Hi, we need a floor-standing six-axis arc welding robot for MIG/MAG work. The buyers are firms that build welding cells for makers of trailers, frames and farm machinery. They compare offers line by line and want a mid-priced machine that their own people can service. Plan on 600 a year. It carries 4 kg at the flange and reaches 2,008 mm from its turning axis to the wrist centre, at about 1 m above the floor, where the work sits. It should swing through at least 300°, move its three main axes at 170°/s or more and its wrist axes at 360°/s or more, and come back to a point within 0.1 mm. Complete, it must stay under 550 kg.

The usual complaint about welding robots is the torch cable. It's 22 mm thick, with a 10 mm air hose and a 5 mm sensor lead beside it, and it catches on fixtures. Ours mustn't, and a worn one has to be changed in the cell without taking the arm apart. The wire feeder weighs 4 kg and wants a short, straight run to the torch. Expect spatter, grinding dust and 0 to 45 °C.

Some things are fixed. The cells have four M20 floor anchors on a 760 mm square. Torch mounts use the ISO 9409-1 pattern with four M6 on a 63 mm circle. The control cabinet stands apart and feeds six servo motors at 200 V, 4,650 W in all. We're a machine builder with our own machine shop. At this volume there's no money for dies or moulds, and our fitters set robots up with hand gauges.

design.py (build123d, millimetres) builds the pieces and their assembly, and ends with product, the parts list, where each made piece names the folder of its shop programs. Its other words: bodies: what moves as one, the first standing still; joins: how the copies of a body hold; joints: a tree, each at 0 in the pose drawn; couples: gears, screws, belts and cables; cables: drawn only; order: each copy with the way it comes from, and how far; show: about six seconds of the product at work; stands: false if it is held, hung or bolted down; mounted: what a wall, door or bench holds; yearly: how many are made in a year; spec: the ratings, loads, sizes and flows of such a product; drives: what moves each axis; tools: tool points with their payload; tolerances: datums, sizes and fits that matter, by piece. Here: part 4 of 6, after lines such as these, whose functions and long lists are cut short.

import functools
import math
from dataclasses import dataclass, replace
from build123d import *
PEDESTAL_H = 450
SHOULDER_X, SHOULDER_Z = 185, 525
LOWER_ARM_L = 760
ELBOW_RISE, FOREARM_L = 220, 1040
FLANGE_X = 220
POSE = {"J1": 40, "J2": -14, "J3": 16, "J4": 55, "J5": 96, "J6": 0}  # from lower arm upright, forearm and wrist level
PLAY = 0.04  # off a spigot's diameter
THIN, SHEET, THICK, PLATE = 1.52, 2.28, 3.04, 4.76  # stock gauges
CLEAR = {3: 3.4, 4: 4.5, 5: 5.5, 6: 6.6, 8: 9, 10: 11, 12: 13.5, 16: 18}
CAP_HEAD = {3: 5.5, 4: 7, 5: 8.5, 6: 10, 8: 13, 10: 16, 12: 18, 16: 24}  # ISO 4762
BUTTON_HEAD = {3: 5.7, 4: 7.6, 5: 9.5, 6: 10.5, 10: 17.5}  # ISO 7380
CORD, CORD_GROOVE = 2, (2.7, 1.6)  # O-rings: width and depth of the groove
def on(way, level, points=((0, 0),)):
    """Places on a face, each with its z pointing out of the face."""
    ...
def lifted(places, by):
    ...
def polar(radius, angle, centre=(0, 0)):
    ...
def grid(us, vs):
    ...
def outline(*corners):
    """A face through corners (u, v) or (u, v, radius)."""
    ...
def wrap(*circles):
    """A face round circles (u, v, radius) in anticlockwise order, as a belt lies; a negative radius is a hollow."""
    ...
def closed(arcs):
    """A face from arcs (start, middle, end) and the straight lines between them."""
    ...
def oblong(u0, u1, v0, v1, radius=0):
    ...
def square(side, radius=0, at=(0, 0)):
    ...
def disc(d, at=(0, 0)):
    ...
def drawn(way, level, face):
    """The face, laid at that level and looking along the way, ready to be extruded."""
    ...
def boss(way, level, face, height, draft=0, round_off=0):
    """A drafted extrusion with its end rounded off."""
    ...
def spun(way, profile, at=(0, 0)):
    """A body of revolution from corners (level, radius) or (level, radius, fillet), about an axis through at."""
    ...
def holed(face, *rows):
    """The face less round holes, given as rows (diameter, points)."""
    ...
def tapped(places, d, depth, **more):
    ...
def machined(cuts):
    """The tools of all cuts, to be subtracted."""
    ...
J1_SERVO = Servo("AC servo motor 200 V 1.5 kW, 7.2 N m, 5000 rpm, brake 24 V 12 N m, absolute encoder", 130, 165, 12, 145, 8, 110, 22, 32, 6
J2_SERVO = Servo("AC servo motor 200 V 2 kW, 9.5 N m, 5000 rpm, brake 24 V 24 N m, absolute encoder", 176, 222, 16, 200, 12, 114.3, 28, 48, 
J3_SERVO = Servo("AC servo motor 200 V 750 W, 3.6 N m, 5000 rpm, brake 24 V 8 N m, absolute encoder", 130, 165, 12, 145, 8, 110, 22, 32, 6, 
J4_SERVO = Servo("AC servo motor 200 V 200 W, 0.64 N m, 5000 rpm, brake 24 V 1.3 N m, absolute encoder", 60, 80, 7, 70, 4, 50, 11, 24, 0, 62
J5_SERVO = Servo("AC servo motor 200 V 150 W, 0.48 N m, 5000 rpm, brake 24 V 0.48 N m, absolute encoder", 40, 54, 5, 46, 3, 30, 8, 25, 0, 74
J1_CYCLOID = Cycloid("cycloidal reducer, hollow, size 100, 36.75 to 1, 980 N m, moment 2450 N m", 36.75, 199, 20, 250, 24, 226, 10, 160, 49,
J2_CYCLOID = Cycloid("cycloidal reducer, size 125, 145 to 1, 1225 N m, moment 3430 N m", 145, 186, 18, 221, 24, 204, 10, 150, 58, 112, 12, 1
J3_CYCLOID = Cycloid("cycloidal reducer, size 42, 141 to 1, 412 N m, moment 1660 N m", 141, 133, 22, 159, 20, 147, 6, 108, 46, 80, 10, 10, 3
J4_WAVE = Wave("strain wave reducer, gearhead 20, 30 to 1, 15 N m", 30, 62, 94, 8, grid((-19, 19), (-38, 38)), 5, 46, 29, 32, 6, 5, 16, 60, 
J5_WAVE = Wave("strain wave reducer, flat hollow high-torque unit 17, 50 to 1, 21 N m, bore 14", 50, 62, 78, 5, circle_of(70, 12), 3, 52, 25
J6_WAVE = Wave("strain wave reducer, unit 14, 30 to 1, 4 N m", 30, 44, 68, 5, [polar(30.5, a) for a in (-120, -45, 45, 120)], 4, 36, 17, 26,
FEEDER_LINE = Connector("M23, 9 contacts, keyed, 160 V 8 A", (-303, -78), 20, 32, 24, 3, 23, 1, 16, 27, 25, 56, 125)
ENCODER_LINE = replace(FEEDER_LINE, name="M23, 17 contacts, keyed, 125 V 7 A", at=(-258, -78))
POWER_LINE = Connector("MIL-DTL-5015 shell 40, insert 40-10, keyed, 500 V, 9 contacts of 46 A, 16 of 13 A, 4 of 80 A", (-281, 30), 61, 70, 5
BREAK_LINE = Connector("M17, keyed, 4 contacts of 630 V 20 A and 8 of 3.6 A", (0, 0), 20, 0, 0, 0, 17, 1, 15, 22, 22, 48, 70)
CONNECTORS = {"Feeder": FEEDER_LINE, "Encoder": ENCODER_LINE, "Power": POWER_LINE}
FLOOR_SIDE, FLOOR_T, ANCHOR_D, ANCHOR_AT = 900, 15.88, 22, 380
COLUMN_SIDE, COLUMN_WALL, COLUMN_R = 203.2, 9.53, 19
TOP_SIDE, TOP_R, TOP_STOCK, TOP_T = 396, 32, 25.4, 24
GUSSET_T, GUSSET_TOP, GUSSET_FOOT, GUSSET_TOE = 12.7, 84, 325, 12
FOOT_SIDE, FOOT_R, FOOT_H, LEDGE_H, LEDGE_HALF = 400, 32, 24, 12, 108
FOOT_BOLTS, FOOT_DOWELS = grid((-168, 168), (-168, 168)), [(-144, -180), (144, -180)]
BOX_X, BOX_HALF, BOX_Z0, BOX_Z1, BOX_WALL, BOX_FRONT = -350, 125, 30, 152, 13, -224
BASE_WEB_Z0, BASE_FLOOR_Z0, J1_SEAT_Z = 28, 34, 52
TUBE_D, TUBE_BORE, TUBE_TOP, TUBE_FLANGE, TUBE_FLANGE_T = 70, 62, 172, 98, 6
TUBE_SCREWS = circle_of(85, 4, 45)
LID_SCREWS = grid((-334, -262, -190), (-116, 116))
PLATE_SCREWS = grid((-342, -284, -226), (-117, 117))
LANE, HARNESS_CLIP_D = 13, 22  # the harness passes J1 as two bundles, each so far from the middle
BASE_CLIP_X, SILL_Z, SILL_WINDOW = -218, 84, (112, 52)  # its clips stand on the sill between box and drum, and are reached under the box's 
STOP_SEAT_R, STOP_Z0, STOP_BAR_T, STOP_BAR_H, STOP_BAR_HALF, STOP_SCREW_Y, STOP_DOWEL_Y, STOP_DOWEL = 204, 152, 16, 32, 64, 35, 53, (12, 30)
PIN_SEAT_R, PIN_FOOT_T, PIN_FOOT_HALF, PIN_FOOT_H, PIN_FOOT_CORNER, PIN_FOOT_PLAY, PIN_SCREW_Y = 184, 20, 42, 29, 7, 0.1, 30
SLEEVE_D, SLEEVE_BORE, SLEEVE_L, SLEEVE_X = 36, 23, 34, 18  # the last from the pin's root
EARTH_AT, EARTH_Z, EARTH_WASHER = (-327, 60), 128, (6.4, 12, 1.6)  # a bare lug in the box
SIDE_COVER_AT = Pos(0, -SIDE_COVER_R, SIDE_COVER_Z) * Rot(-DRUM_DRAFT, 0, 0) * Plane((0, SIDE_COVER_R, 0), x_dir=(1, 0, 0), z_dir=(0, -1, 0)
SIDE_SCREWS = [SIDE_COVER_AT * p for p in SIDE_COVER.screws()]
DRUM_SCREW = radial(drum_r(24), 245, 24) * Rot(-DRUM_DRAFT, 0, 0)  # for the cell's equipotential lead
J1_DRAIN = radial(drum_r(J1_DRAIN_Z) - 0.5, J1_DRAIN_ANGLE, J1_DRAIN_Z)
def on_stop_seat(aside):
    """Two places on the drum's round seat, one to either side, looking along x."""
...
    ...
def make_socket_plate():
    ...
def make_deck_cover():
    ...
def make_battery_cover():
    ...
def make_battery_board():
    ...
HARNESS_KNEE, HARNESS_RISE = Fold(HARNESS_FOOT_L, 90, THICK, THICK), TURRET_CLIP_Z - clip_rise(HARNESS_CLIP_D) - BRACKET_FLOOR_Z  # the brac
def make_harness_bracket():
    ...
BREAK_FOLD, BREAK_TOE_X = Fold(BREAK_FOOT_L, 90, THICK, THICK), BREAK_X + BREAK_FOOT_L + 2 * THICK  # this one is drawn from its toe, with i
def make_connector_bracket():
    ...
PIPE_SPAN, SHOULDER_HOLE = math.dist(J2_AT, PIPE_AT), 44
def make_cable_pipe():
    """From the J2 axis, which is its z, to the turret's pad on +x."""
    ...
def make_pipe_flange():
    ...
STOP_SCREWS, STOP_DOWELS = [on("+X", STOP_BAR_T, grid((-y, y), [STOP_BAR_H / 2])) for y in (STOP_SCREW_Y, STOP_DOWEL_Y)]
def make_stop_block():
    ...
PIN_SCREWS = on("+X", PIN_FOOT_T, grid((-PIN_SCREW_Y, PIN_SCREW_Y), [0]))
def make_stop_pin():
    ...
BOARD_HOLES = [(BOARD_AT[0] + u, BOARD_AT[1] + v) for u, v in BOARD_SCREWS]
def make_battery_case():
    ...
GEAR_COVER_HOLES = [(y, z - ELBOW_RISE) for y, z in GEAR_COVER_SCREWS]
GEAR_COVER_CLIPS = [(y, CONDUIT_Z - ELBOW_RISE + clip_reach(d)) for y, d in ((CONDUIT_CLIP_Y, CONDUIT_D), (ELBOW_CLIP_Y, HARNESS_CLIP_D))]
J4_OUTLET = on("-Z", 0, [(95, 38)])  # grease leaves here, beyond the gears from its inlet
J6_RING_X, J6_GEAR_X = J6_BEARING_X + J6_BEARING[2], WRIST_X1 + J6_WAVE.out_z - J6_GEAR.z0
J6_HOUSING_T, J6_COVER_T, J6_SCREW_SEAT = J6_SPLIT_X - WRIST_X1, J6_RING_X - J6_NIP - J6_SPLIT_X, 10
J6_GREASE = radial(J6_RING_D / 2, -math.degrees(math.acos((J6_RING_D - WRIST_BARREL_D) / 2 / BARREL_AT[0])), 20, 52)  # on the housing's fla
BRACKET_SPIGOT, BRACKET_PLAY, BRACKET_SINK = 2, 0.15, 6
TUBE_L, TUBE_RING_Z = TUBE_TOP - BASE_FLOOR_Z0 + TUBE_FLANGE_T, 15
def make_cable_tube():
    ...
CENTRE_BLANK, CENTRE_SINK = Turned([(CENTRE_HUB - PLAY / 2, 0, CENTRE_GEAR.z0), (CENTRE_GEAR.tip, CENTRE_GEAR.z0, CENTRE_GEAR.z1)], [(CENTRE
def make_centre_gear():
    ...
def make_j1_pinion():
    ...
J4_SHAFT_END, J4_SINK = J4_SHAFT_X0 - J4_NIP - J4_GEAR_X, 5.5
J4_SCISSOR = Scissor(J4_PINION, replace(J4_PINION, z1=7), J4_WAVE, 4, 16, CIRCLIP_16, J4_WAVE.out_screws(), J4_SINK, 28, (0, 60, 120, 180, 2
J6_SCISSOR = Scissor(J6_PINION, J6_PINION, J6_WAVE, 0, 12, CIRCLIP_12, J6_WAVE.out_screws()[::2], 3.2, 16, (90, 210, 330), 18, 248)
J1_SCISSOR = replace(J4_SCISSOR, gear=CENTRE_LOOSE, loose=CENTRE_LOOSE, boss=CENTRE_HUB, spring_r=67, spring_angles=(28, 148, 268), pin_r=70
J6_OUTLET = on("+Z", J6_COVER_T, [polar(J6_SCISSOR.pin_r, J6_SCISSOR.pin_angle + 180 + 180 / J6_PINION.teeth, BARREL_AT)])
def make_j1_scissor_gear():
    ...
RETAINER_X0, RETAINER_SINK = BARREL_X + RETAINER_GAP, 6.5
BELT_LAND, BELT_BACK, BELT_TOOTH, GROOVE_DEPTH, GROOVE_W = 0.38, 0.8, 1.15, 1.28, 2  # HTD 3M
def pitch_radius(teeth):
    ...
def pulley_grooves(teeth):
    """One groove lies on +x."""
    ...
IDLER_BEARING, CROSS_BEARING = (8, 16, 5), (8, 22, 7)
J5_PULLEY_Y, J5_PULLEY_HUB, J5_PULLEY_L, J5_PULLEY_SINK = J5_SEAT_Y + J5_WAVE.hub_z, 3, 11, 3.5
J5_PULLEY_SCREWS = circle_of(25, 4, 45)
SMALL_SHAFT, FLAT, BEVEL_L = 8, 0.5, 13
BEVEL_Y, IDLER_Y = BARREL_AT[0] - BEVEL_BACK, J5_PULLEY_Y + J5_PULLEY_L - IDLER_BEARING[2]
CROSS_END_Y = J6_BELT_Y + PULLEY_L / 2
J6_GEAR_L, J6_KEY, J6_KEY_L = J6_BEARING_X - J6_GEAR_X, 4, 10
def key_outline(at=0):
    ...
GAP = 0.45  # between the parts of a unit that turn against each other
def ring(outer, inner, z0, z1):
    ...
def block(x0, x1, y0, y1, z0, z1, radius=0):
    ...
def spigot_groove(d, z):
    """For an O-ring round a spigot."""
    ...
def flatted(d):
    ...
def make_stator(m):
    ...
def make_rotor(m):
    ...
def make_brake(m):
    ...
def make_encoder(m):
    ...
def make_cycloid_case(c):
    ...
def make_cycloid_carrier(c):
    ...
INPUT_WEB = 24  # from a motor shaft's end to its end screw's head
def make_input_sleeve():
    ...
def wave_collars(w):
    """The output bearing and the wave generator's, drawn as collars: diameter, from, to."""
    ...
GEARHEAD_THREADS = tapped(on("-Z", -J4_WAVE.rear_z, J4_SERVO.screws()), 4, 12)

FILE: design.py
def make_wave_case(w):
    with BuildPart() as case:
        add(ring(w.body - PLAY, 0, 0, w.out_z - 4))
        if w is J4_WAVE:  # it carries its motor
            extrude(holed(oblong(-w.rear_d / 2, w.rear_d / 2, -w.flange / 2, w.flange / 2, 6), (CLEAR[w.screw], w.screws)), amount=-w.flange_t)
            extrude(square(w.rear_d, 3), amount=-w.rear_z)
            add([ring(J4_SERVO.pilot, 0, -w.rear_z - 1, 3 - w.rear_z), *GEARHEAD_THREADS.tools()], mode=Mode.SUBTRACT)
            add(spigot_groove(w.body, GEARHEAD_RING_Z), mode=Mode.SUBTRACT)
        else:
            extrude(holed(disc(w.flange), (CLEAR[w.screw], w.screws + [WRIST_DOWEL] * (w is J6_WAVE))), amount=-w.flange_t)
            add(ring(w.rear_d - PLAY, 0, -w.rear_z, -w.flange_t))
        rooms = [(w.out_d, 1, w.out_z), (w.hub_d, -w.rear_z, 1), *wave_collars(w)]
        add([ring(d + 2 * GAP, 0, z0 - GAP, z1 + GAP) for d, z0, z1 in rooms], mode=Mode.SUBTRACT)
    return case.part


def output_threads(w):
    return tapped(on("+Z", w.out_z, w.out_screws()), w.out_screw, 2.5 * w.out_screw)


def make_wave_output(w):
    collar, z0, z1 = wave_collars(w)[0]
    with BuildPart() as output:
        add([ring(w.out_d - PLAY, w.out_bore, 1, w.out_z), ring(collar, w.out_bore, z0, z1)])
        add(output_threads(w).tools(), mode=Mode.SUBTRACT)
    return output.part


GENERATOR_THREADS = tapped(on("-Z", -J5_WAVE.hub_z, J5_PULLEY_SCREWS), 3, 5.5)
GENERATOR_END = 7  # at J6: the seat of the end screw


def make_wave_generator(w):
    collar, z0, z1 = wave_collars(w)[1]
    with BuildPart() as generator:
        add([ring(w.hub_d, 0, -w.hub_z, 0.5), ring(collar, 0, z0, z1), ring(w.out_bore - 2 * GAP, 0, 0, GENERATOR_END if w is J6_WAVE else w.out_z - 6)])
        if w is J6_WAVE:
            extrude(disc(CLEAR[4]), amount=GENERATOR_END, mode=Mode.SUBTRACT)
        if w is J5_WAVE:
            add([ring(w.bore, 0, -w.hub_z - 1, w.out_z), *GENERATOR_THREADS.tools()], mode=Mode.SUBTRACT)
        else:
            extrude(drawn("+Z", -w.hub_z, flatted(w.bore + 0.02)), amount=w.hub_z + (3 if w is J6_WAVE else -5), mode=Mode.SUBTRACT)
    return generator.part


INNER_RING = {IDLER_BEARING: 10.6, CROSS_BEARING: 12.5, DRIVE_BEARING: 18.4, J6_BEARING: 66, J4_BEARING: 98}  # outer diameters


def make_inner_ring(bearing):
    bore, _, width = bearing
    with BuildPart() as inner:
        add(ring(INNER_RING[bearing], bore, 0, width))
        if bore > 20:  # the rolling elements
            add(ring(INNER_RING[bearing] + 5, bore, 0.3 * width, 0.7 * width))
    return inner.part


def make_outer_ring(bearing):
    bore, outer, width = bearing
    with BuildPart() as race:
        add(ring(outer, INNER_RING[bearing] + (2 if bore > 20 else 0.2), 0, width))
        if bore > 20:
            add(ring(INNER_RING[bearing] + 5.2, 0, 0.3 * width - 0.1, 0.7 * width + 0.1), mode=Mode.SUBTRACT)
    return race.part


def make_seal(size):
    """The air side lies on z = 0."""
    r, h, w = size[0] / 2, (size[1] - size[0]) / 2, size[2]
    shell = [(0.93, 0), (1, 0.1), (1, 0.9), (0.93, 1), (0.76, 1), (0.72, 0.28)]
    lip = [(0.3, 0.28), (0.4, 0.66), (0.3, 0.95), (0.23, 0.95), (0, 0.72), (0.2, 0.28), (0.22, 0)]
    with BuildPart() as seal:
        add(spun("+Z", [(b * w, r + a * h) for a, b in shell] + [(b * w, r + a * w) for a, b in lip]))
    return seal.part


def make_o_ring(bore):
    with BuildPart() as o_ring:
        Torus((bore + CORD) / 2, CORD / 2)
    return o_ring.part


def make_circlip(size):
    groove, thickness, _, back, lug = size
    with BuildPart() as clip:
        with BuildSketch():
            add([disc(groove + 1.6 * back, (0, 0.2 * back)), oblong(-4, 4, -groove / 2 - lug, 0, 1)])
            add([disc(groove), oblong(-0.7, 0.7, -groove, 0), *[disc(1.7, (x, -(groove + lug) / 2)) for x in (-2.4, 2.4)]], mode=Mode.SUBTRACT)
        extrude(amount=thickness)
    return clip.part


def make_wave_washer():
    """Three waves, at their working height."""
    wave = (WAVE_WASHER_H - WAVE_WASHER_T) / 2
    rims = [Edge.make_spline([(*polar(d / 2, a), wave + wave * math.cos(math.radians(3 * a))) for a in range(0, 360, 10)], periodic=True) for d in (WAVE_WASHER_ID, WAVE_WASHER_OD)]
    with BuildPart() as washer:
        extrude(Face.make_surface_from_curves(*rims), amount=WAVE_WASHER_T, dir=(0, 0, 1))
    return washer.part


def make_key():
    with BuildPart() as key:
        extrude(key_outline(), amount=J6_KEY)
    return key.part


SET_SCREW, SET_SCREW_L, HUB_D = 4, 5, 20


def set_screw_place(z):
    return on("+X", SMALL_SHAFT / 2 - FLAT, [(0, z)])[0]


def make_set_screw(z):
    """As it sits in a hub, on the shaft's flat."""
    with BuildPart() as screw:
        with BuildSketch(Plane(set_screw_place(z))):
            Circle(SET_SCREW / 2)
        extrude(amount=SET_SCREW_L)
        with BuildSketch(Plane(set_screw_place(z)).offset(SET_SCREW_L)):
            RegularPolygon(1, 6, major_radius=False)
        extrude(amount=-2, mode=Mode.SUBTRACT)
    return screw.part


def hub_bores(z, length):
    return [ring(SMALL_SHAFT, 0, -1, length), boss("+X", 0, disc(SET_SCREW + 0.06, (0, z)), HUB_D)]


def make_pulley():
    """Flanged, without a hub: the set screw lies between the teeth."""
    with BuildPart() as pulley:
        add(ring(2 * (pitch_radius(MOTOR_TEETH) - BELT_LAND), 0, PULLEY_RIM, PULLEY_RIM + PULLEY_FACE))
        extrude([drawn("+Z", PULLEY_RIM, groove) for groove in pulley_grooves(MOTOR_TEETH)], amount=PULLEY_FACE, mode=Mode.SUBTRACT)
        add([ring(32, 0, 0, PULLEY_RIM), ring(32, 0, PULLEY_L - PULLEY_RIM, PULLEY_L)])
        add(hub_bores(PULLEY_L / 2, PULLEY_L + 1), mode=Mode.SUBTRACT)
    return pulley.part


@dataclass
class Belt:
    """Round a motor's pulley at the origin and a driven one on +x; a tooth lies on -x of the first."""
    teeth: int
    driven: int
    span: float

    @property
    def lean(self):
        return math.asin((pitch_radius(self.driven) - pitch_radius(MOTOR_TEETH)) / self.span)

    def point(self, s, h):
        """s along the pitch line from that tooth, to the middle of the driven pulley either way; h outside it."""
        r1, r2, run = pitch_radius(MOTOR_TEETH), pitch_radius(self.driven), self.span * math.cos(self.lean)
        s = (s + self.teeth * BELT_PITCH / 2) % (self.teeth * BELT_PITCH) - self.teeth * BELT_PITCH / 2
        first = min(abs(s), r1 * (math.pi / 2 - self.lean))
        straight = min(abs(s) - first, run)
        turn = first / r1 + (abs(s) - first - straight) / r2
        x, radius = (self.span, r2) if straight == run else (straight * math.cos(self.lean), r1)
        y = (0 if straight == run else straight * math.sin(self.lean)) + (radius + h) * math.sin(turn)
        return Vector(x - (radius + h) * math.cos(turn), math.copysign(y, s))

    @property
    def driven_turn(self):
        """Where the driven pulley has a groove."""
        return 180 / self.driven * (self.teeth % 2)


def make_belt(belt):
    teeth = [tuple(belt.point(k * BELT_PITCH + u, -BELT_LAND - h) for u, h in ((-0.9, 0), (0, BELT_TOOTH), (0.9, 0))) for k in range(belt.teeth)]
    back = wrap((0, 0, pitch_radius(MOTOR_TEETH) + BELT_BACK), (belt.span, 0, pitch_radius(belt.driven) + BELT_BACK))
    with BuildPart() as loop:
        extrude(Face(back.outer_wire(), [closed(teeth).outer_wire()]), amount=BELT_W / 2, both=True)
    return loop.part


def make_mitre_gear():
    """Straight teeth of module 1 that point at z = BEVEL_BACK; a gap lies on +x."""
    r, s, apex = BEVEL_TEETH / 2, math.sqrt(0.5), Vector(0, 0, BEVEL_BACK)
    cone = lambda h, t=0: Vector(r + h * s, t, BEVEL_BACK - r + h * s)
    inward = lambda p, f: apex + (p - apex) * f
    flank = ((-1.25, 0.55), (0, 0.86), (1.2, 1.46))  # height over the pitch cone, half the gap

    def gap(f):
        left, right = [[inward(cone(h, side * t), f) for h, t in flank] for side in (-1, 1)]
        return Wire([Edge.make_three_point_arc(*left), Edge.make_line(left[2], right[2]), Edge.make_three_point_arc(*right[::-1]), Edge.make_line(right[0], left[0])])

    toe, cutter = inward(cone(1), 0.68), Solid.make_loft([gap(1.06), gap(0.6)], True)
    with BuildPart() as gear:
        add(spun("+Z", [(0, 0), (0, HUB_D / 2), (BEVEL_BACK - 2 * r + HUB_D / 2, HUB_D / 2), (cone(1).Z, cone(1).X), (toe.Z, toe.X), (BEVEL_L, toe.X - toe.Z + BEVEL_L), (BEVEL_L, 0)]))
        add([Rot(0, 0, 360 * k / BEVEL_TEETH) * cutter for k in range(BEVEL_TEETH)] + hub_bores(MITRE_SCREW_Z, BEVEL_L + 1), mode=Mode.SUBTRACT)
    return gear.part


KEY_SIZE = {3: 2.5, 4: 3, 5: 4, 6: 5, 8: 6, 10: 8, 12: 10, 16: 14}


@functools.cache
def make_screw(standard, d, length):
    """Socket cap (ISO 4762), button head (ISO 7380) or hexagon head (ISO 4017)."""
    with BuildPart() as screw:
        if standard == "ISO4017":
            with BuildSketch():
                RegularPolygon(0.75 * d, 6, major_radius=False)
            extrude(amount=0.625 * d)
        else:
            high, key = (d, KEY_SIZE[d]) if standard == "ISO4762" else (0.55 * d, 0.625 * d)
            rim = [(0, CAP_HEAD[d] / 2), (high, CAP_HEAD[d] / 2, 0.1 * d)] if standard == "ISO4762" else [(0, BUTTON_HEAD[d] / 2), (0.1 * d, BUTTON_HEAD[d] / 2), (high, 0.58 * d, 0.4 * d)]
            add(spun("+Z", [(0, 0), *rim, (high, 0)]))
            with BuildSketch(Plane.XY.offset(high)):
                RegularPolygon(key / 2, 6, major_radius=False)
            extrude(amount=-0.55 * high, mode=Mode.SUBTRACT)
        extrude(disc(d), amount=-length)
    return screw.part


def make_washer(bore, outer, thickness):
    with BuildPart() as washer:
        extrude(holed(disc(outer), (bore, [(0, 0)])), amount=thickness)
    return washer.part


def make_nut(d, across, height):
    with BuildPart() as nut:
        with BuildSketch():
            RegularPolygon(across / 2, 6, major_radius=False)
            Circle(d / 2, mode=Mode.SUBTRACT)
        extrude(amount=height)
    return nut.part


def make_bush(bore, outer, flange, length):
    """Flanged, with a rounded mouth; the flange lies on z = 0."""
    with BuildPart() as bush:
        add(spun("+Z", [(-length, bore / 2), (-length, outer / 2), (0, outer / 2), (0, flange / 2), (2, flange / 2), (2, bore / 2, 1.5)]))
    return bush.part


def make_lead_insert():
    """Its slits are shut"""
    with BuildPart() as insert:
        extrude(holed(disc(INSERT_D + INSERT_NIP), (WRIST_LEAD_D, [(-INSERT_LANE, 0), (INSERT_LANE, 0)])), amount=INSERT_L)
        chamfer(insert.edges().filter_by(GeomType.CIRCLE).group_by(SortBy.RADIUS)[-1], 1.5)
    return insert.part


def make_dowel(d, length):
    with BuildPart() as dowel:
        extrude(disc(d), amount=length)
        chamfer(dowel.edges().filter_by(GeomType.CIRCLE), d / 10)
    return dowel.part


PLUG_L, BUFFER_STUD, EYE_STUD = 8, 11, 17


def make_grease_plug():
    with BuildPart() as plug:
        extrude(disc(10), amount=-PLUG_L)
        with BuildSketch():
            RegularPolygon(2.5, 6, major_radius=False)
        extrude(amount=-4, mode=Mode.SUBTRACT)
    return plug.part


def make_buffer(d, height):
    with BuildPart() as buffer:
        add(boss("+Z", 0, disc(d), height, 0, 3))
        extrude(disc(8), amount=-BUFFER_STUD)
    return buffer.part


def make_eye_bolt():  # DIN 580 M10
    with BuildPart() as eye:
        add(boss("+Z", 0, disc(25), 8, 15))
        with Locations((0, 0, 22.5)):
            Torus(17.5, 4.9, rotation=(90, 0, 0))
        extrude(disc(10), amount=-EYE_STUD)
    return eye.part


def make_conduit_fitting():
    first, second = FITTING_SCREWS
    with BuildPart() as fitting:
        extrude(holed(wrap((*first, 8), (0, 0, 22), (*second, 8), (0, 0, 22)), (CLEAR[6], FITTING_SCREWS)), amount=FITTING_T)
        add(boss("+Z", FITTING_T, disc(CONDUIT_D + 6), FITTING_H - FITTING_T, 0, 2))
        extrude(disc(CONDUIT_BORE), amount=FITTING_H, mode=Mode.SUBTRACT)
    return fitting.part


def make_p_clip(d):
    """The screw stands at the origin; the bundle runs along y, on its -x side."""
    x, z = -clip_reach(d), clip_rise(d)
    with BuildPart() as clip:
        extrude(drawn("+Y", -CLIP_W / 2, disc(d + 2 * CLIP_T, (x, z))), amount=CLIP_W)
        extrude(holed(outline((x, -CLIP_W / 2), (6, -CLIP_W / 2, 4), (6, CLIP_W / 2, 4), (x, CLIP_W / 2)), (5.3, [(0, 0)])), amount=2 * CLIP_T)
        extrude(drawn("+Y", -CLIP_W, disc(d, (x, z))), amount=2 * CLIP_W, mode=Mode.SUBTRACT)
    return clip.part


SOCKET_T, SOCKET_BACK = 3, 18


def make_socket(c):
    with BuildPart() as socket:
        extrude(holed(square(c.flange, 4), (CLEAR[c.screw], c.screws())), amount=SOCKET_T)
        add([ring(c.body, 0, -SOCKET_BACK, 0), ring(c.thread, 0, SOCKET_T, c.nose)])
    return socket.part


def make_break_socket():
    """Its shoulder lies behind the bracket, and its thread stands through."""
    c, back = BREAK_LINE, -THICK - BREAK_BACK
    with BuildPart() as socket:
        add(spun("+Z", [(back, 0), (back, c.body / 2 - 3), (back + 6, c.body / 2), (-THICK, c.body / 2), (-THICK, c.thread / 2), (c.nose, c.thread / 2), (c.nose, 0)]))
    return socket.part


def make_cable_plug(c):
    r, nut, clamp, end = c.plug_d / 2, c.nose + 4, c.clamp_d / 2, c.plug_l
    with BuildPart() as plug:
        add(spun("+Z", [(5, c.thread / 2), (5, r, 1), (nut, r, 1), (nut, r - 2.5), (end - 14, clamp - 2), (end - 14, clamp, 1), (end - 6, clamp, 1), (end - 6, clamp - 4), (end, clamp - 5), (end, 0), (c.nose, 0), (c.nose, c.thread / 2)]))
    return plug.part


def make_battery_pack():
    with BuildPart() as pack:
        extrude(oblong(-PACK[0] / 2, PACK[0] / 2, -PACK[1] / 2, PACK[1] / 2, 6), amount=PACK[2])
    return pack.part


# The wire feeder, in the elbow's frame: the wire runs along the J4 axis.
FEEDER_FOOT_Z, FEEDER_BACK_Y, FEEDER_WALL = BLOCK_TOP + PLATE, 10, 3
INLET_AT, OUTLET_AT, GUIDE_THREAD = on("-X", FEEDER_X0 + 4, [J4_AT])[0], on("+X", FEEDER_X1 - 4, [J4_AT])[0], (12, 14)
FEEDER_THREADS = tapped(on("-Z", FEEDER_FOOT_Z, FEEDER_SCREWS), 6, 14), tapped([INLET_AT, OUTLET_AT], GUIDE_THREAD[0], GUIDE_THREAD[1] + 2, pitch=1)
ROLLS = grid(ROLL_X, (ELBOW_RISE - ROLL_D / 2 - 0.6, ELBOW_RISE + ROLL_D / 2 + 0.6))


def make_feeder_frame():
    with BuildPart() as frame:
        add(block(FEEDER_X0, FEEDER_X0 + 78, -24, SHELF_Y1, FEEDER_FOOT_Z, FEEDER_Z0, 5))  # insulating foot
        add(block(FEEDER_X0, FEEDER_X1, FEEDER_Y0 + 2, FEEDER_Y1, FEEDER_Z0 - 6, FEEDER_Z0, 5))
        add(boss("+Y", FEEDER_BACK_Y, oblong(FEEDER_X0, FEEDER_X1, FEEDER_Z0 - 3, FEEDER_Z1, 8), FEEDER_Y1 - FEEDER_BACK_Y))
        for x0, x1 in ((FEEDER_X0 + 4, ROLL_X[0] - 22), (ROLL_X[1] + 22, FEEDER_X1 - 4)):  # wire guides
            add(block(x0, x1, -14, FEEDER_BACK_Y, FEEDER_Z0, ELBOW_RISE + 14, 3))
        add(block(ROLL_X[0] + 21, ROLL_X[1] - 21, -12, FEEDER_BACK_Y, ELBOW_RISE - 8, ELBOW_RISE + 8, 2))
        add([spun("+Y", [(FEEDER_BACK_Y, 0), (FEEDER_BACK_Y, 4.98), (-8.1, 4.98), (-8.1, 8), (-13, 8, 1), (-13, 0)], at) for at in ROLLS])  # axles
        add([boss("+Z", ELBOW_RISE + 14, disc(8, (x, 0)), FEEDER_Z1 - ELBOW_RISE - 13) for x in KNOB_X])
        add([boss("+Z", FEEDER_Z1 + 1, disc(22, (x, 0)), KNOB_TOP - FEEDER_Z1 - 1, 0, 2) for x in KNOB_X])  # pressure knobs
        add(boss("+Z", FEEDER_Z0, oblong(FEEDER_X0 - 14, FEEDER_X0 + 54, FEEDER_BACK_Y + 2, FEEDER_Y1 + 2, 8), KNOB_TOP - FEEDER_Z0, 0, 3))  # motor
        add(machined(FEEDER_THREADS), mode=Mode.SUBTRACT)
    return frame.part


def make_feed_roll():
    r = ROLL_D / 2
    with BuildPart() as roll:
        add(spun("+Y", [(-8, 5), (-8, r, 1), (-1, r), (0, r - 1), (1, r), (FEEDER_BACK_Y, r, 1), (FEEDER_BACK_Y, 5)]))
    return roll.part


def make_feeder_cover():
    w, middle = FEEDER_WALL, (FEEDER_X0 + FEEDER_X1) / 2
    with BuildPart() as cover:
        add(boss("-Y", FEEDER_BACK_Y, oblong(FEEDER_X0, FEEDER_X1, FEEDER_Z0, FEEDER_Z1, 8), FEEDER_BACK_Y - FEEDER_Y0, 0, 5))
        add(boss("-Y", FEEDER_BACK_Y, oblong(FEEDER_X0 + w, FEEDER_X1 - w, FEEDER_Z0 - 1, FEEDER_Z1 - w, 5), FEEDER_BACK_Y - FEEDER_Y0 - w, 0, 2), mode=Mode.SUBTRACT)
        add(boss("-Y", FEEDER_Y0, disc(10, (middle, ELBOW_RISE + 8)), 2, 0, 1))  # its screw
        add(boss("-Y", FEEDER_Y0 + 1, oblong(middle - 10, middle + 10, FEEDER_Z1 - 16, FEEDER_Z1 - 6, 2), 4, 0, 1))  # catch
        add([spun("+X", [(x - 8, 0), (x - 8, 3), (x + 8, 3), (x + 8, 0)], (FEEDER_Y0 - 1, FEEDER_Z0 + 12)) for x in (middle - 62, middle + 62)])  # hinges
        extrude(drawn("+X", FEEDER_X0 - 1, disc(16.2, J4_AT)), amount=FEEDER_X1 - FEEDER_X0 + 2, mode=Mode.SUBTRACT)
        extrude([drawn("+Z", FEEDER_Z1 - 5, disc(8.2, (x, 0))) for x in KNOB_X], amount=6, mode=Mode.SUBTRACT)
    return cover.part


def make_wire_inlet():
    (d, depth), end = GUIDE_THREAD, FEEDER_X0 + 4 - INLET_X
    with BuildPart() as inlet:
        add(spun("+Z", [(-depth, 0), (-depth, d / 2), (0, d / 2), (0, 8), (4.1, 8), (4.1, 9.5), (end - 12, 9.5, 1), (end - 12, 7), (end, 7), (end, 0)]))
    return inlet.part


def make_wire_outlet():
    """With the power block that the welding cable is bolted to."""
    (d, depth), end = GUIDE_THREAD, OUTLET_X - FEEDER_X1 + 4
    with BuildPart() as outlet:
        add(spun("+Z", [(-depth, 0), (-depth, d / 2), (0, d / 2), (0, 8), (4.1, 8), (4.1, 18, 2), (47, 18, 2), (47, 11), (75, 11), (75, 13, 1), (end, 13, 1), (end, 0)]))
        add(block(-28, -8, -30, 12, 25, 47, 3))
    return outlet.part


# The torch, along z from the bracket's face, with its neck bent toward -x.
SENSOR_THREADS = tapped(on("-Z", 0, [(u - TORCH_Y, v) for u, v in SENSOR_SCREWS]), 5, 10)
HANDLE_Z, NECK_Z, NECK_STRAIGHT = SENSOR_L + HOLDER_L, SENSOR_L + HOLDER_L + HANDLE_L, (8, 22)
NECK_END = Pos(-NECK_R, 0, NECK_Z + NECK_STRAIGHT[0]) * Rot(0, -NECK_BEND, 0) * Pos(NECK_R, 0, NECK_STRAIGHT[1])


def make_shock_sensor():
    r = SENSOR_D / 2
    with BuildPart() as sensor:
        add(spun("+Z", [(0, 0), (0, r), (26, r, 1), (26, r - 2), (30, r - 2), (30, r, 1), (SENSOR_L - 8, r, 2), (SENSOR_L - 8, r - 8), (SENSOR_L, r - 8), (SENSOR_L, 0)]))
        add(SENSOR_THREADS.tools(), mode=Mode.SUBTRACT)
    return sensor.part


def make_torch_body():
    with BuildPart() as body:
        add(boss("+Z", SENSOR_L, oblong(-SENSOR_D / 2, SENSOR_D / 2, -HOLDER_W / 2, HOLDER_W / 2, 9), HOLDER_L, 0, 5))  # the driver of the bracket's screws passes beside it
        add(spun("+Z", [(HANDLE_Z - 6, 0), (HANDLE_Z - 6, 17), (HANDLE_Z + 30, 16), (HANDLE_Z + 30, 0)]))
        add(Pos(-12, 0, HANDLE_Z + 2) * Rot(0, 35, 0) * boss("-Z", 0, disc(26), 34, 0, 2))  # the coaxial cable enters here
    return body.part


def make_torch_neck():
    with BuildPart() as neck:
        add(spun("+Z", [(HANDLE_Z + 30, 0), (HANDLE_Z + 30, 18, 2), (HANDLE_Z + 44, 18, 2), (HANDLE_Z + 44, 15), (HANDLE_Z + 50, 15), (HANDLE_Z + 50, 17, 2), (NECK_Z - 12, 16, 2), (NECK_Z - 12, 13), (NECK_Z, 13, 2), (NECK_Z, 0)]))
        with BuildLine() as path:
            FilletPolyline((0, 0, NECK_Z), (0, 0, NECK_Z + NECK_STRAIGHT[0] + NECK_R * math.tan(math.radians(NECK_BEND / 2))), NECK_END.position, radius=NECK_R)
        with BuildSketch(Plane.XY.offset(NECK_Z)):
            Circle(NECK_D / 2)
        sweep(path=path.wire())
    return neck.part


def make_gas_nozzle():
    with BuildPart() as nozzle:
        add(spun("+Z", [(0, 0), (0, 14, 2), (8, 14), (9, 12.5), (12, 12.5), (13, 14), (24, 14), (26, 12), (48, 12), (50, 11), (NOZZLE_L - 20, 11), (NOZZLE_L, 9.5), (NOZZLE_L, 8), (60, 8), (60, 3), (NOZZLE_L - 2, 2.5), (NOZZLE_L - 2, 0)]))
    return nozzle.part


# ================================================================ where everything stands
BASE = Pos(0, 0, PEDESTAL_H)
TURRET = BASE * Rot(0, 0, POSE["J1"])
ARM = TURRET * Pos(SHOULDER_X, 0, SHOULDER_Z) * Rot(0, POSE["J2"], 0)
ELBOW = ARM * Pos(0, 0, LOWER_ARM_L) * Rot(0, POSE["J3"], 0)
UPPER = ELBOW * Pos(0, 0, ELBOW_RISE) * Rot(POSE["J4"], 0, 0)
FORE = UPPER * Pos(FOREARM_L, 0, 0)
WRIST = FORE * Rot(0, POSE["J5"], 0)
TOOL = WRIST * Rot(POSE["J6"], 0, 0)
FLIP = Rot(180, 0, 0)


def at(frame, way, level, point=(0, 0)):
    return frame * on(way, level, [point])[0]


def among(frame, places, lift=0):
    return [frame * p for p in lifted(places, lift)]


def meshed(wheel, pinion, toward, turned):
    """The turn of a pinion that lies toward that angle from a wheel."""
    return Rot(0, 0, toward + 180 + 180 / pinion.teeth - (turned - toward) * wheel.teeth / pinion.teeth)


def belt_place(motor, y):
    return FORE * Plane((motor[0], y, motor[1]), x_dir=(-motor[0], 0, -motor[1]), z_dir=(0, 1, 0)).location


GUSSETS = [Rot(0, 0, 90 * k) * Pos(COLUMN_SIDE / 2, GUSSET_T / 2, FLOOR_T) * Rot(90, 0, 0) for k in range(4)]
SOCKET_PLATE_AT = BASE * Pos(0, 0, BOX_Z0 - THICK)
SOCKETS_AT = {line: at(SOCKET_PLATE_AT, "-Z", 0, c.at) for line, c in CONNECTORS.items()}
EARTH, TUBE_AT = at(BASE, "+Z", EARTH_Z, EARTH_AT), BASE * Pos(0, 0, BASE_FLOOR_Z0 - TUBE_FLANGE_T)
STOP_AT, STOP_PIN_AT = BASE * Pos(STOP_SEAT_R, 0, STOP_Z0), TURRET * Rot(0, 0, 180) * Pos(PIN_SEAT_R, 0, BAND_HOLE_Z)
TUBE_MOUTHS, TUBE_BUSH = [at(BASE, "+Z", TUBE_TOP), at(TUBE_AT, "-Z", 0)], (58, TUBE_BORE + 0.1, 68, 10)
HARNESS_BRACKET_AT, BREAK_BRACKET_AT = TURRET * Pos(HARNESS_FOOT_X, 0, BRACKET_FLOOR_Z), TURRET * Pos(BREAK_TOE_X, BREAK_Y, BRACKET_FLOOR_Z) * Rot(0, 0, 180)
BREAKS_AT = among(TURRET, on("-X", BREAK_X, BREAKS))
PIPE_FLANGE_AT, PIPE_BUSH = at(TURRET, "+Y", PIPE_PAD_Y, PIPE_AT), (30, PIPE_D - 2 * PIPE_WALL + 0.1, PIPE_D, 24)
PIPE = TURRET * Plane((SHOULDER_X, 0, SHOULDER_Z), x_dir=(PIPE_AT[0] - SHOULDER_X, 0, PIPE_AT[1] - SHOULDER_Z), z_dir=(0, 1, 0)).location
PIPE_MOUTHS = [at(PIPE, "-Z", level, (x, 0)) for x, level in zip((0, PIPE_SPAN), PIPE_ENDS)]
J1_CASE, J1_CARRIER, J1_SEAT = at(TURRET, "-Z", J1_CASE_Z), at(BASE, "-Z", J1_CASE_Z), at(TURRET, "+Z", J1_MOTOR_Z, J1_MOTOR_AT)
J1_MOTOR, J1_ROTOR, CENTRE_GEAR_AT = J1_SEAT * Rot(0, 0, 90), J1_SEAT * meshed(CENTRE_GEAR, J1_PINION, 90, J1_SCISSOR.take_up), at(TURRET, "+Z", CENTRE_GEAR_Z)
J1_PINION_AT, END_WASHER = J1_ROTOR * Pos(0, 0, J1_PINION_Z - J1_MOTOR_Z), (9, 28, 3)
J2_CASE, J2_CARRIER, J2_MOTOR = at(TURRET, "+Y", J2_SEAT_Y, J2_AT), at(ARM, "+Y", J2_SEAT_Y), at(TURRET, "-Y", J2_MOTOR_Y, J2_AT)
J3_CASE, J3_CARRIER, J3_MOTOR = at(ELBOW, "+Y", J3_SEAT_Y), at(ARM, "+Y", J3_SEAT_Y, J3_AT), at(ELBOW, "-Y", J3_MOTOR_Y)
BATTERY_AT = at(TURRET, "-X", REAR_X, (0, BATTERY_Z))
J2_BOLTS, J3_BOLTS = among(ARM, on("+Y", J2_BOLT_Y, J2_CYCLOID.out_screws())), among(ARM, on("+Y", J3_BOLT_Y, J3_CYCLOID.out_screws(J3_AT)))
SHOULDER_COVER_AT, ELBOW_COVER_AT = at(ARM, "+Y", SHOULDER_COVER_Y), at(ARM, "+Y", ELBOW_COVER_Y, J3_AT)
HARNESS_COVER_AT, FITTING_AT = at(ARM, "+Y", ARM_Y1, ARM_HATCH_AT), ELBOW_COVER_AT * Pos(0, 0, ELBOW_COVER_T)
SHELF_AT = ELBOW * Pos(0, 0, BLOCK_TOP) * Rot(0, 0, 180)
HOSE_CLIPS_AT = [ELBOW * Pos(x, y - clip_reach(HOSE_CLIP_D), BLOCK_TOP + PLATE) * Rot(0, 0, -90) for x, y in HOSE_CLIPS]
GUARD_AT = at(ELBOW, "+Y", GUARD_Y[0], (SHELF_X0 - GUARD_D / 2, BLOCK_TOP - SHELF_LIP / 2))
GEAR_COVER_AT = at(ELBOW, "+X", CASE_X0 - GEAR_COVER_T, J4_AT)
BASE_CLIPS = [at(BASE, "+Z", SILL_Z, screw) * Rot(0, 0, turn) for screw, turn in zip(BASE_CLIP_SCREWS, (-90, 90))]
TURRET_CLIPS = [at(TURRET, "+Z", BRACKET_FLOOR_Z + HARNESS_RISE, screw) * Rot(0, 0, turn) for screw, turn in zip(TURRET_CLIP_SCREWS, (-90, 90))]
ARM_CLIP, LEAD_CLIP = at(HARNESS_COVER_AT, "-Z", 0, (clip_reach(HARNESS_CLIP_D), 0)), at(UPPER, "-Y", LEAD_CLIP_Y, (LEAD_CLIP_X, 0)) * Rot(0, 0, -90)
CONDUIT_CLIP, ELBOW_CLIP = [at(GEAR_COVER_AT, "-Z", 0, screw) * Rot(0, 0, -90) for screw in GEAR_COVER_CLIPS]
HARNESS_CLIPS = [*BASE_CLIPS, *TURRET_CLIPS, ARM_CLIP, ELBOW_CLIP]
J4_AXIS, J4_SEAT = at(UPPER, "+X", 0), at(ELBOW, "+X", 0, J4_AT)
J4_CASE, J4_MOTOR = at(ELBOW, "+X", CASE_X1, LOBE_AT) * FLIP, at(ELBOW, "+X", CASE_X1 + J4_WAVE.rear_z, LOBE_AT) * Rot(0, 0, 180)

J4_OUTPUT = at(ELBOW, "+X", CASE_X1, LOBE_AT) * meshed(J4_GEAR, J4_PINION, 0, POSE["J4"]) * FLIP * Rot(0, 0, -J4_SCISSOR.take_up)
J4_PINION_AT, J4_GEAR_AT = J4_OUTPUT * Pos(0, 0, J4_WAVE.out_z + J4_SCISSOR.hub), J4_AXIS * Pos(0, 0, J4_GEAR_X)
J4_DOG = at(J4_GEAR_AT, "+Z", J4_GEAR.z1, J4_DOG_AT)
HEAD_BOLTS, FORE_BOLTS = among(UPPER, on("+X", UPPER_X0 + UPPER_FLANGE, J4_HEAD_SCREWS)), among(UPPER, on("-X", UPPER_X1 - UPPER_FLANGE, FORE_SCREWS))
ARM_DOWELS = among(UPPER, on("+X", J4_HEAD_X, J4_HEAD_DOWEL) + on("-X", UPPER_X1, FORE_DOWEL), -6)
J5_BELT, J6_BELT = Belt(J5_BELT_TEETH, J5_TEETH, J5_SPAN), Belt(J6_BELT_TEETH, MOTOR_TEETH, J6_SPAN)
J5_BELT_AT, J6_BELT_AT = belt_place(J5_MOTOR_AT, J5_BELT_Y), belt_place(J6_MOTOR_AT, J6_BELT_Y)
J5_MOTOR, J6_MOTOR = WRIST_MOTORS = [at(FORE, "-Y", J5_PLATE_Y, J5_MOTOR_AT), at(FORE, "-Y", J6_PLATE_Y, J6_MOTOR_AT)]
J5_ROTOR, J6_ROTOR = [belt * Pos(0, 0, -MOTOR_PLATE_DROP) * FLIP for belt in (J5_BELT_AT, J6_BELT_AT)]
J5_CASE, J5_OUTPUT = at(FORE, "-Y", J5_SEAT_Y), at(WRIST, "-Y", J5_SEAT_Y)
J5_INPUT = J5_BELT_AT * Pos(J5_SPAN, 0, -J5_BELT_Y) * Rot(0, 0, J5_BELT.driven_turn)
CROSS = J6_BELT_AT * Pos(J6_SPAN, 0, -J6_BELT_Y) * Rot(0, 0, J6_BELT.driven_turn)
CROSS_TURN = math.degrees(math.asin(WRIST_MOTOR_Z / J6_SPAN)) + J6_BELT.driven_turn - POSE["J5"]
DRIVE = at(WRIST, "+X", 0, BARREL_AT) * Rot(0, 0, CROSS_TURN + 180 / BEVEL_TEETH)
DRIVE_BEARINGS = [DRIVE * Pos(0, 0, x) for x in (DRIVE_BEARING_X, FRONT_BEARING_X)]
PULLEYS = [*[belt * Pos(0, 0, -PULLEY_L / 2) for belt in (J5_BELT_AT, J6_BELT_AT)], CROSS * Pos(0, 0, CROSS_END_Y) * FLIP]
MITRES = [CROSS * Pos(0, 0, BEVEL_Y), DRIVE * Pos(0, 0, BEVEL_BACK) * FLIP]
J6_CASE, J6_SEAT, J6_AXIS = at(WRIST, "+X", WRIST_X1, BARREL_AT), at(WRIST, "+X", 0), at(TOOL, "+X", 0)
J6_OUTPUT = J6_CASE * meshed(J6_GEAR, J6_PINION, 0, POSE["J6"]) * Rot(0, 0, -J6_SCISSOR.take_up)
J6_PINION_AT, BRACKET_AT = J6_OUTPUT * Pos(0, 0, J6_WAVE.out_z), J6_AXIS * Pos(0, 0, FLANGE_X)
TORCH = BRACKET_AT * Pos(TORCH_Y, 0, BRACKET_T)
J6_HOUSING_AT = J6_SEAT * Pos(0, 0, WRIST_X1)
SCISSOR_SPRINGS = among(J4_PINION_AT, J4_SCISSOR.springs()) + among(J6_PINION_AT, J6_SCISSOR.springs()) + among(CENTRE_GEAR_AT, J1_SCISSOR.springs())
MAIN_DRIVES = {"J1": (J1_CYCLOID, J1_SERVO, J1_CASE, J1_CARRIER, J1_MOTOR), "J2": (J2_CYCLOID, J2_SERVO, J2_CASE, J2_CARRIER, J2_MOTOR), "J3": (J3_CYCLOID, J3_SERVO, J3_CASE, J3_CARRIER, J3_MOTOR)}
SUNK_RING = CORD_GROOVE[1] / 2


@dataclass
class Screws:
    body: str
    d: int
    length: int
    places: list
    standard: str = "ISO4762"
    finish: str = "blackened steel"


def end_screw(motor, m):
    return [motor * Pos(0, 0, -m.shaft_l - INPUT_WEB) * FLIP]


def flange_screws(motor, m):
    return among(motor, on("+Z", m.flange, m.screws()))


def socket_screws(*lines):
    return [p for line in lines for p in among(SOCKETS_AT[line], on("+Z", SOCKET_T, CONNECTORS[line].screws()))]


def pinion_screws(pinion, scissor):
    return among(pinion, on("+Z", scissor.gear.z1 - scissor.sink, scissor.screws))


def case_screws(case, c):
    return among(case, on("+Z", c.flange_t, c.case_screws()))


ZINC = "zinc steel"
# Socket cap screws are of grade 12.9. Those in gears, pulleys, shaft ends and the upper arm's flanges go in with medium thread lock, and those whose holes open
# into a grease room with thread sealant. Gear cover, belt cover, wrist cap, J6 housing and J6 cover lie on liquid gasket. None of these is drawn
SCREWS = {
    "Foot bolt": Screws("base", 16, 50, among(BASE, on("+Z", FOOT_H + 3, FOOT_BOLTS)), "ISO4017", ZINC),
    "J1 carrier screw": Screws("base", 12, 40, among(BASE, on("-Z", BASE_FLOOR_Z0, J1_CYCLOID.out_screws()))),
    "Tube screw": Screws("base", 5, 14, among(BASE, on("-Z", BASE_FLOOR_Z0 - TUBE_FLANGE_T, TUBE_SCREWS))),
    "Side cover screw": Screws("base", 5, 10, among(BASE, SIDE_SCREWS)),
    "Lid screw": Screws("base", 4, 10, among(BASE, on("+Z", BOX_Z1 + SHEET, LID_SCREWS))),
    "Socket plate screw": Screws("base", 5, 10, among(SOCKET_PLATE_AT, on("-Z", 0, PLATE_SCREWS))),
    "Socket screw": Screws("base", FEEDER_LINE.screw, 6, socket_screws("Feeder", "Encoder")),
    "Power socket screw": Screws("base", POWER_LINE.screw, 6, socket_screws("Power")),
    "Stop block screw": Screws("base", 10, 30, among(STOP_AT, STOP_SCREWS)),
    "Base clip screw": Screws("base", 5, 12, lifted(BASE_CLIPS, 2 * CLIP_T)),
    "Drum screw": Screws("base", 8, 10, [BASE * DRUM_SCREW]),
    "Earth screw": Screws("base", 6, 10, [EARTH * Pos(0, 0, EARTH_WASHER[2])], finish=ZINC),
    "J1 case screw": Screws("turret", 10, 40, case_screws(J1_CASE, J1_CYCLOID)),
    "Centre gear screw": Screws("J1 input", 6, 16, among(CENTRE_GEAR_AT, on("+Z", CENTRE_GEAR.z1 - CENTRE_SINK, CENTRE_SCREWS))),
    "J1 end screw with thread lock": Screws("J1 rotor", 8, 20, [J1_PINION_AT * Pos(0, 0, -END_WASHER[2]) * FLIP]),
    "J1 motor screw": Screws("turret", 8, 20, flange_screws(J1_MOTOR, J1_SERVO)),
    "Stop pin screw": Screws("turret", 10, 40, among(STOP_PIN_AT, PIN_SCREWS)),
    "Turret screw": Screws("turret", 10, 45, among(TURRET, on("-Z", BAND_Z0 + 1, TURRET_SCREWS))),
    "Harness bracket screw": Screws("turret", 5, 10, among(TURRET, on("+Z", BRACKET_FLOOR_Z + THICK, HARNESS_SCREWS + BREAK_SCREWS))),
    "Turret clip screw": Screws("turret", 5, 6, lifted(TURRET_CLIPS, 2 * CLIP_T)),
    "Deck screw": Screws("turret", 4, 10, among(TURRET, on("+Z", REAR_DECK_Z, DECK_SCREWS[0]) + on("+Z", DECK_Z, DECK_SCREWS[1]), THIN), "ISO7380"),
    "Board screw": Screws("turret", 3, 8, among(BATTERY_AT, on("+Z", BATTERY_FLOOR + BOARD_T, BOARD_HOLES))),
    "Battery cover screw": Screws("turret", 4, 35, among(BATTERY_AT, on("+Z", BATTERY_CASE_T + THICK, BATTERY_SCREWS))),
    "Pipe flange screw": Screws("turret", 6, 16, among(PIPE_FLANGE_AT, on("+Z", PLATE, PIPE_SCREWS))),
    "Arm fitting screw": Screws("lower arm", 6, 10, among(FITTING_AT, on("+Z", FITTING_T, FITTING_SCREWS))),
    "Turret pad screw": Screws("turret", 10, 12, among(TURRET, on("-Y", SIDE_PAD_Y, SIDE_PAD)), "ISO7380", ZINC),
    "J2 case screw": Screws("turret", 10, 40, case_screws(J2_CASE, J2_CYCLOID)),
    "J2 motor screw": Screws("turret", 12, 30, flange_screws(J2_MOTOR, J2_SERVO)),
    "J2 end screw": Screws("J2 rotor", 8, 40, end_screw(J2_MOTOR, J2_SERVO)),
    "J2 carrier screw": Screws("lower arm", 12, 40, lifted(J2_BOLTS, J2_WASHER[2])),
    "J3 carrier screw": Screws("lower arm", 10, 40, lifted(J3_BOLTS, J3_WASHER[2])),
    "Shoulder cover screw": Screws("lower arm", 4, 16, among(SHOULDER_COVER_AT, on("+Z", SHOULDER_COVER_T, SHOULDER_SCREWS))),
    "Elbow cover screw": Screws("lower arm", 4, 12, among(ELBOW_COVER_AT, on("+Z", ELBOW_COVER_T, ELBOW_SCREWS))),
    "Harness cover screw": Screws("lower arm", 4, 12, among(HARNESS_COVER_AT, on("+Z", PLATE, ARM_HATCH_SCREWS))),
    "Arm clip screw": Screws("lower arm", 5, 8, lifted([ARM_CLIP], 2 * CLIP_T)),
    "Arm pad screw": Screws("lower arm", 6, 10, among(ARM, on("-Y", ARM_PAD_Y, ARM_PAD_SCREWS)), "ISO7380", ZINC),
    "J3 case screw": Screws("elbow", 6, 35, case_screws(J3_CASE, J3_CYCLOID)),
    "J3 motor screw": Screws("elbow", 8, 25, flange_screws(J3_MOTOR, J3_SERVO), finish=ZINC),
    "J3 end screw": Screws("J3 rotor", 8, 40, end_screw(J3_MOTOR, J3_SERVO)),
    "Retainer screw": Screws("elbow", 6, 25, among(J4_SEAT, on("+Z", RETAINER_X1 - RETAINER_SINK, RETAINER_SCREWS))),
    "Gearhead screw": Screws("elbow", 5, 20, among(J4_CASE, on("-Z", -J4_WAVE.flange_t, J4_WAVE.screws))),
    "J4 motor screw": Screws("elbow", 4, 16, flange_screws(J4_MOTOR, J4_SERVO)),
    "J4 pinion screw": Screws("J4 pinion", 5, 16, pinion_screws(J4_PINION_AT, J4_SCISSOR)),
    "J4 gear screw": Screws("forearm", 5, 30, among(J4_GEAR_AT, on("-Z", J4_SINK, J4_GEAR_SCREWS))),
    "J4 dog screw": Screws("forearm", 12, 16, [J4_DOG * Pos(0, 0, DOG_WASHER[2])]),
    "J4 stop screw": Screws("elbow", 10, 40, among(ELBOW, J4_STOP, 1), finish=ZINC),
    "Guide screw": Screws("forearm", 4, 12, among(J4_GEAR_AT, on("-Z", -GUIDE_WALL, GUIDE_SCREWS))),
    "Gear cover screw": Screws("elbow", 4, 25, among(GEAR_COVER_AT, on("-Z", 0, GEAR_COVER_HOLES))),
    "Elbow clip screw": Screws("elbow", 5, 10, lifted([CONDUIT_CLIP, ELBOW_CLIP], 2 * CLIP_T)),
    "Cover blanking screw": Screws("elbow", 5, 8, [at(GEAR_COVER_AT, "-Z", 0, COVER_SPARE_SCREW)]),
    "Shelf screw with thread lock": Screws("elbow", 8, 20, among(ELBOW, on("+Z", BLOCK_TOP + PLATE, SHELF_SCREWS)), finish=ZINC),
    "Brace screw with thread lock": Screws("elbow", 8, 20, among(ELBOW, on("-Y", BLOCK_Y0 - PLATE, BRACE_SCREWS)), finish=ZINC),
    "Feeder screw with thread lock": Screws("elbow", 6, 16, among(ELBOW, on("-Z", BLOCK_TOP, FEEDER_SCREWS)), finish=ZINC),
    "Hose clip screw": Screws("elbow", 5, 8, lifted(HOSE_CLIPS_AT, 2 * CLIP_T), finish=ZINC),
    "Upper arm screw": Screws("forearm", 6, 25, lifted(HEAD_BOLTS, UPPER_WASHER[2])),  # these and the next, to 10 N m: 115 MPa under the washer
    "Forearm screw": Screws("forearm", 6, 30, lifted(FORE_BOLTS, UPPER_WASHER[2])),
    "Lead clip screw": Screws("forearm", 5, 20, among(UPPER, LEAD_CLIP_SCREW)),
    "Collar screw": Screws("forearm", 6, 10, [UPPER * COLLAR_SCREW], finish=ZINC),
    "Arm cover screw": Screws("forearm", 4, 8, among(UPPER, ARM_COVER_SCREWS)),
    "Belt cover screw": Screws("forearm", 4, 10, among(FORE, on("+Y", BEAM_Y1 + THICK, BELT_COVER_SCREWS)), "ISO7380"),
    "Beam screw": Screws("forearm", 5, 8, among(FORE, BEAM_SCREW)),
    "Wrist motor screw": Screws("forearm", 3, 8, [p for motor in WRIST_MOTORS for p in flange_screws(motor, J5_SERVO)]),
    "Motor plate screw": Screws("forearm", 4, 10, [p for motor in WRIST_MOTORS for p in among(motor, on("-Z", -THICK, MOTOR_PLATE_SCREWS))]),
    "J5 case screw": Screws("forearm", 3, 10, among(J5_CASE, on("-Z", -J5_WAVE.flange_t, J5_WAVE.screws))),
    "J5 pulley screw": Screws("J5 input", 3, 12, among(J5_INPUT, on("+Z", J5_PULLEY_Y + J5_PULLEY_L - J5_PULLEY_SINK, J5_PULLEY_SCREWS))),
    "Wrist screw": Screws("wrist", 4, 12, among(WRIST, on("-Y", WRIST_WALL_Y + 4, J5_WAVE.out_screws()))),
    "Wrist cap screw": Screws("wrist", 3, 8, among(WRIST, on("-Y", WRIST_Y0 - THIN, CAP_SCREWS)), "ISO7380"),
    "J6 end screw with thread lock": Screws("drive shaft", 4, 12, [DRIVE * Pos(0, 0, WRIST_X1 + GENERATOR_END)]),
    "J6 housing screw": Screws("wrist", 4, 25, among(J6_SEAT, on("+Z", WRIST_X1 + J6_SCREW_SEAT, J6_SCREWS))),
    "J6 cover screw": Screws("wrist", 3, 16, among(J6_SEAT, on("+Z", J6_SPLIT_X + J6_COVER_T, J6_COVER_SCREWS))),
    "J6 ring screw": Screws("wrist", 3, 20, among(J6_SEAT, on("+Z", J6_RING_X + SHEET, J6_RING_SCREWS))),
    "J6 grease screw": Screws("wrist", 5, 8, [J6_HOUSING_AT * J6_GREASE], "ISO7380"),
    "J6 outlet screw": Screws("wrist", 6, 8, among(J6_SEAT * Pos(0, 0, J6_SPLIT_X), J6_OUTLET), "ISO7380"),
    "J6 pinion screw": Screws("J6 pinion", 3, 8, pinion_screws(J6_PINION_AT, J6_SCISSOR)),
    "Bracket screw": Screws("flange", 6, 12, among(BRACKET_AT, on("+Z", BRACKET_T - BRACKET_SINK, TOOL_SCREWS))),
    "Sensor screw": Screws("flange", 5, 14, among(BRACKET_AT, on("-Z", BRACKET_SINK, SENSOR_SCREWS))),
}


def screwed(name):
    s = SCREWS[name]
    return [place * make_screw(s.standard, s.d, s.length) for place in s.places]


def each(places, shape):
    return [place * shape for place in places]


GREASE_PLUGS = [*among(TURRET, J2_PLUGS), *among(ELBOW, J3_PLUG + J4_PLUG), *among(GEAR_COVER_AT, J4_OUTLET), *among(TURRET, J1_PLUG), BASE * J1_DRAIN, *among(WRIST, WRIST_PLUGS),
                *[ARM * port.place(port.rim) for port in (J2_HUB_PORT, J3_HUB_PORT)]]
BUFFERS = [TURRET * FRONT_BUFFER, *among(ARM, ARM_BUFFERS)]
EYES = [at(TURRET, "+Z", NEAR_EYE_Z, NEAR_EYE) * Rot(0, 0, 90), at(TURRET, "+Z", FAR_EYE_Z, FAR_EYE) * Rot(0, 0, -80)]

if __name__ == "__main__":
    assembly = Compound(children=[
        Pos(0, 0, 0) * make_floor_plate(),  # Floor plate-1
        Pos(0, 0, FLOOR_T) * make_column(),  # Column-1
        *each(GUSSETS, make_gusset()),  # Gusset
        Pos(0, 0, PEDESTAL_H - TOP_T) * make_top_plate(),  # Top plate-1
        *each(among(BASE, on("+Z", -12, FOOT_DOWELS)), make_dowel(10, 24)),  # Foot dowel
        BASE * make_base(),  # Base-1
        *each(among(BASE, on("+Z", FOOT_H, FOOT_BOLTS)), make_washer(17, 30, 3)),  # Foot washer
        BASE * SIDE_COVER_AT * make_side_cover(),  # Side cover-1
        BASE * Pos(0, 0, BOX_Z1) * make_box_lid(),  # Box lid-1
        SOCKET_PLATE_AT * make_socket_plate(),  # Socket plate-1
        SOCKETS_AT["Feeder"] * make_socket(FEEDER_LINE),  # Feeder socket-1
        SOCKETS_AT["Feeder"] * make_cable_plug(FEEDER_LINE),  # Feeder plug-1
        SOCKETS_AT["Encoder"] * make_socket(ENCODER_LINE),  # Encoder socket-1
        SOCKETS_AT["Encoder"] * make_cable_plug(ENCODER_LINE),  # Encoder plug-1
        SOCKETS_AT["Power"] * make_socket(POWER_LINE),  # Power socket-1
        SOCKETS_AT["Power"] * make_cable_plug(POWER_LINE),  # Power plug-1
        STOP_AT * make_stop_block(),  # Stop block-1
        *each(among(BASE, on_stop_seat(STOP_DOWEL_Y), -10), make_dowel(*STOP_DOWEL)),  # Stop dowel
        EARTH * make_washer(*EARTH_WASHER),  # Earth washer-1
        TUBE_AT * make_cable_tube(),  # Cable tube-1
        TUBE_AT * Pos(0, 0, TUBE_RING_Z) * make_o_ring(TUBE_D - 2 * CORD),  # Tube O-ring-1
        *each(TUBE_MOUTHS, make_bush(*TUBE_BUSH)),  # Tube bush
        *each(HARNESS_CLIPS, make_p_clip(HARNESS_CLIP_D)),  # Harness clip
        J1_CARRIER * make_cycloid_carrier(J1_CYCLOID),  # J1 reducer carrier-1
        J1_CASE * make_cycloid_case(J1_CYCLOID),  # J1 reducer case-1
        J1_CASE * make_input_sleeve(),  # J1 reducer input-1
        J1_CASE * Pos(0, 0, -J1_CYCLOID.below / 2) * make_o_ring(J1_CYCLOID.body - 2 * CORD),  # J1 case O-ring-1
        J1_CARRIER * Pos(0, 0, J1_CYCLOID.out_z - SUNK_RING) * make_o_ring(J1_CYCLOID.ring),  # J1 carrier O-ring-1
        J1_MOTOR * Pos(0, 0, SUNK_RING) * make_o_ring(J1_SERVO.ring),  # J1 motor O-ring-1
        CENTRE_GEAR_AT * make_centre_gear(),  # Centre gear-1
        CENTRE_GEAR_AT * Rot(0, 0, 2 * J1_SCISSOR.take_up) * make_j1_scissor_gear(),  # J1 scissor gear-1
        J1_PINION_AT * make_j1_pinion(),  # J1 pinion-1
        J1_PINION_AT * Pos(0, 0, -END_WASHER[2]) * make_washer(*END_WASHER),  # End washer-1
        J1_MOTOR * make_stator(J1_SERVO),  # J1 motor stator-1
        J1_ROTOR * make_rotor(J1_SERVO),  # J1 motor rotor-1
        J1_MOTOR * make_brake(J1_SERVO),  # J1 brake-1
        J1_MOTOR * make_encoder(J1_SERVO),  # J1 encoder-1
        TURRET * make_turntable(),  # Turntable-1
        at(TURRET, "-Z", J1_MOTOR_Z) * make_seal(J1_SEAL),  # J1 seal-1
        STOP_PIN_AT * make_stop_pin(),  # Stop pin-1
        at(STOP_PIN_AT, "+X", PIN_FOOT_T + SLEEVE_X) * make_washer(SLEEVE_BORE, SLEEVE_D, SLEEVE_L),  # Stop buffer-1
        HARNESS_BRACKET_AT * make_harness_bracket(),  # Harness bracket-1
        BREAK_BRACKET_AT * make_connector_bracket(),  # Connector bracket-1
        *each(BREAKS_AT, make_break_socket()),  # Break socket
        *each(BREAKS_AT, make_nut(BREAK_LINE.thread, BREAK_LINE.body, BREAK_NUT_T)),  # Break nut
        *each(BREAKS_AT, make_cable_plug(BREAK_LINE)),  # Break plug
        *each(among(TURRET, on("+Z", BAND_Z1 - 12, TURRET_DOWELS)), make_dowel(10, 24)),  # Turret dowel

        TURRET * make_turret(),  # Turret-1
        TURRET * Pos(0, 0, REAR_DECK_Z) * make_deck_cover(),  # Deck cover-1
        BATTERY_AT * make_battery_case(),  # Battery case-1
        BATTERY_AT * Pos(*PACK_AT, BATTERY_FLOOR) * make_battery_pack(),  # Battery pack-1
        BATTERY_AT * Pos(*BOARD_AT, BATTERY_FLOOR) * make_battery_board(),  # Battery board-1
        BATTERY_AT * Pos(0, 0, BATTERY_CASE_T) * make_battery_cover(),  # Battery cover-1
        *each(EYES, make_eye_bolt()),  # Lifting eye
        at(TURRET, "+Z", DECK_Z + THIN, BACK_BUFFER_AT) * make_buffer(*BACK_BUFFER),  # Back buffer-1
        *each(BUFFERS, make_buffer(*BUFFER)),  # Buffer
        *each(GREASE_PLUGS, make_grease_plug()),  # Grease plug
        PIPE * make_cable_pipe(),  # Cable pipe-1
        PIPE_FLANGE_AT * make_pipe_flange(),  # Pipe flange-1
        *each(PIPE_MOUTHS, make_bush(*PIPE_BUSH)),  # Pipe bush
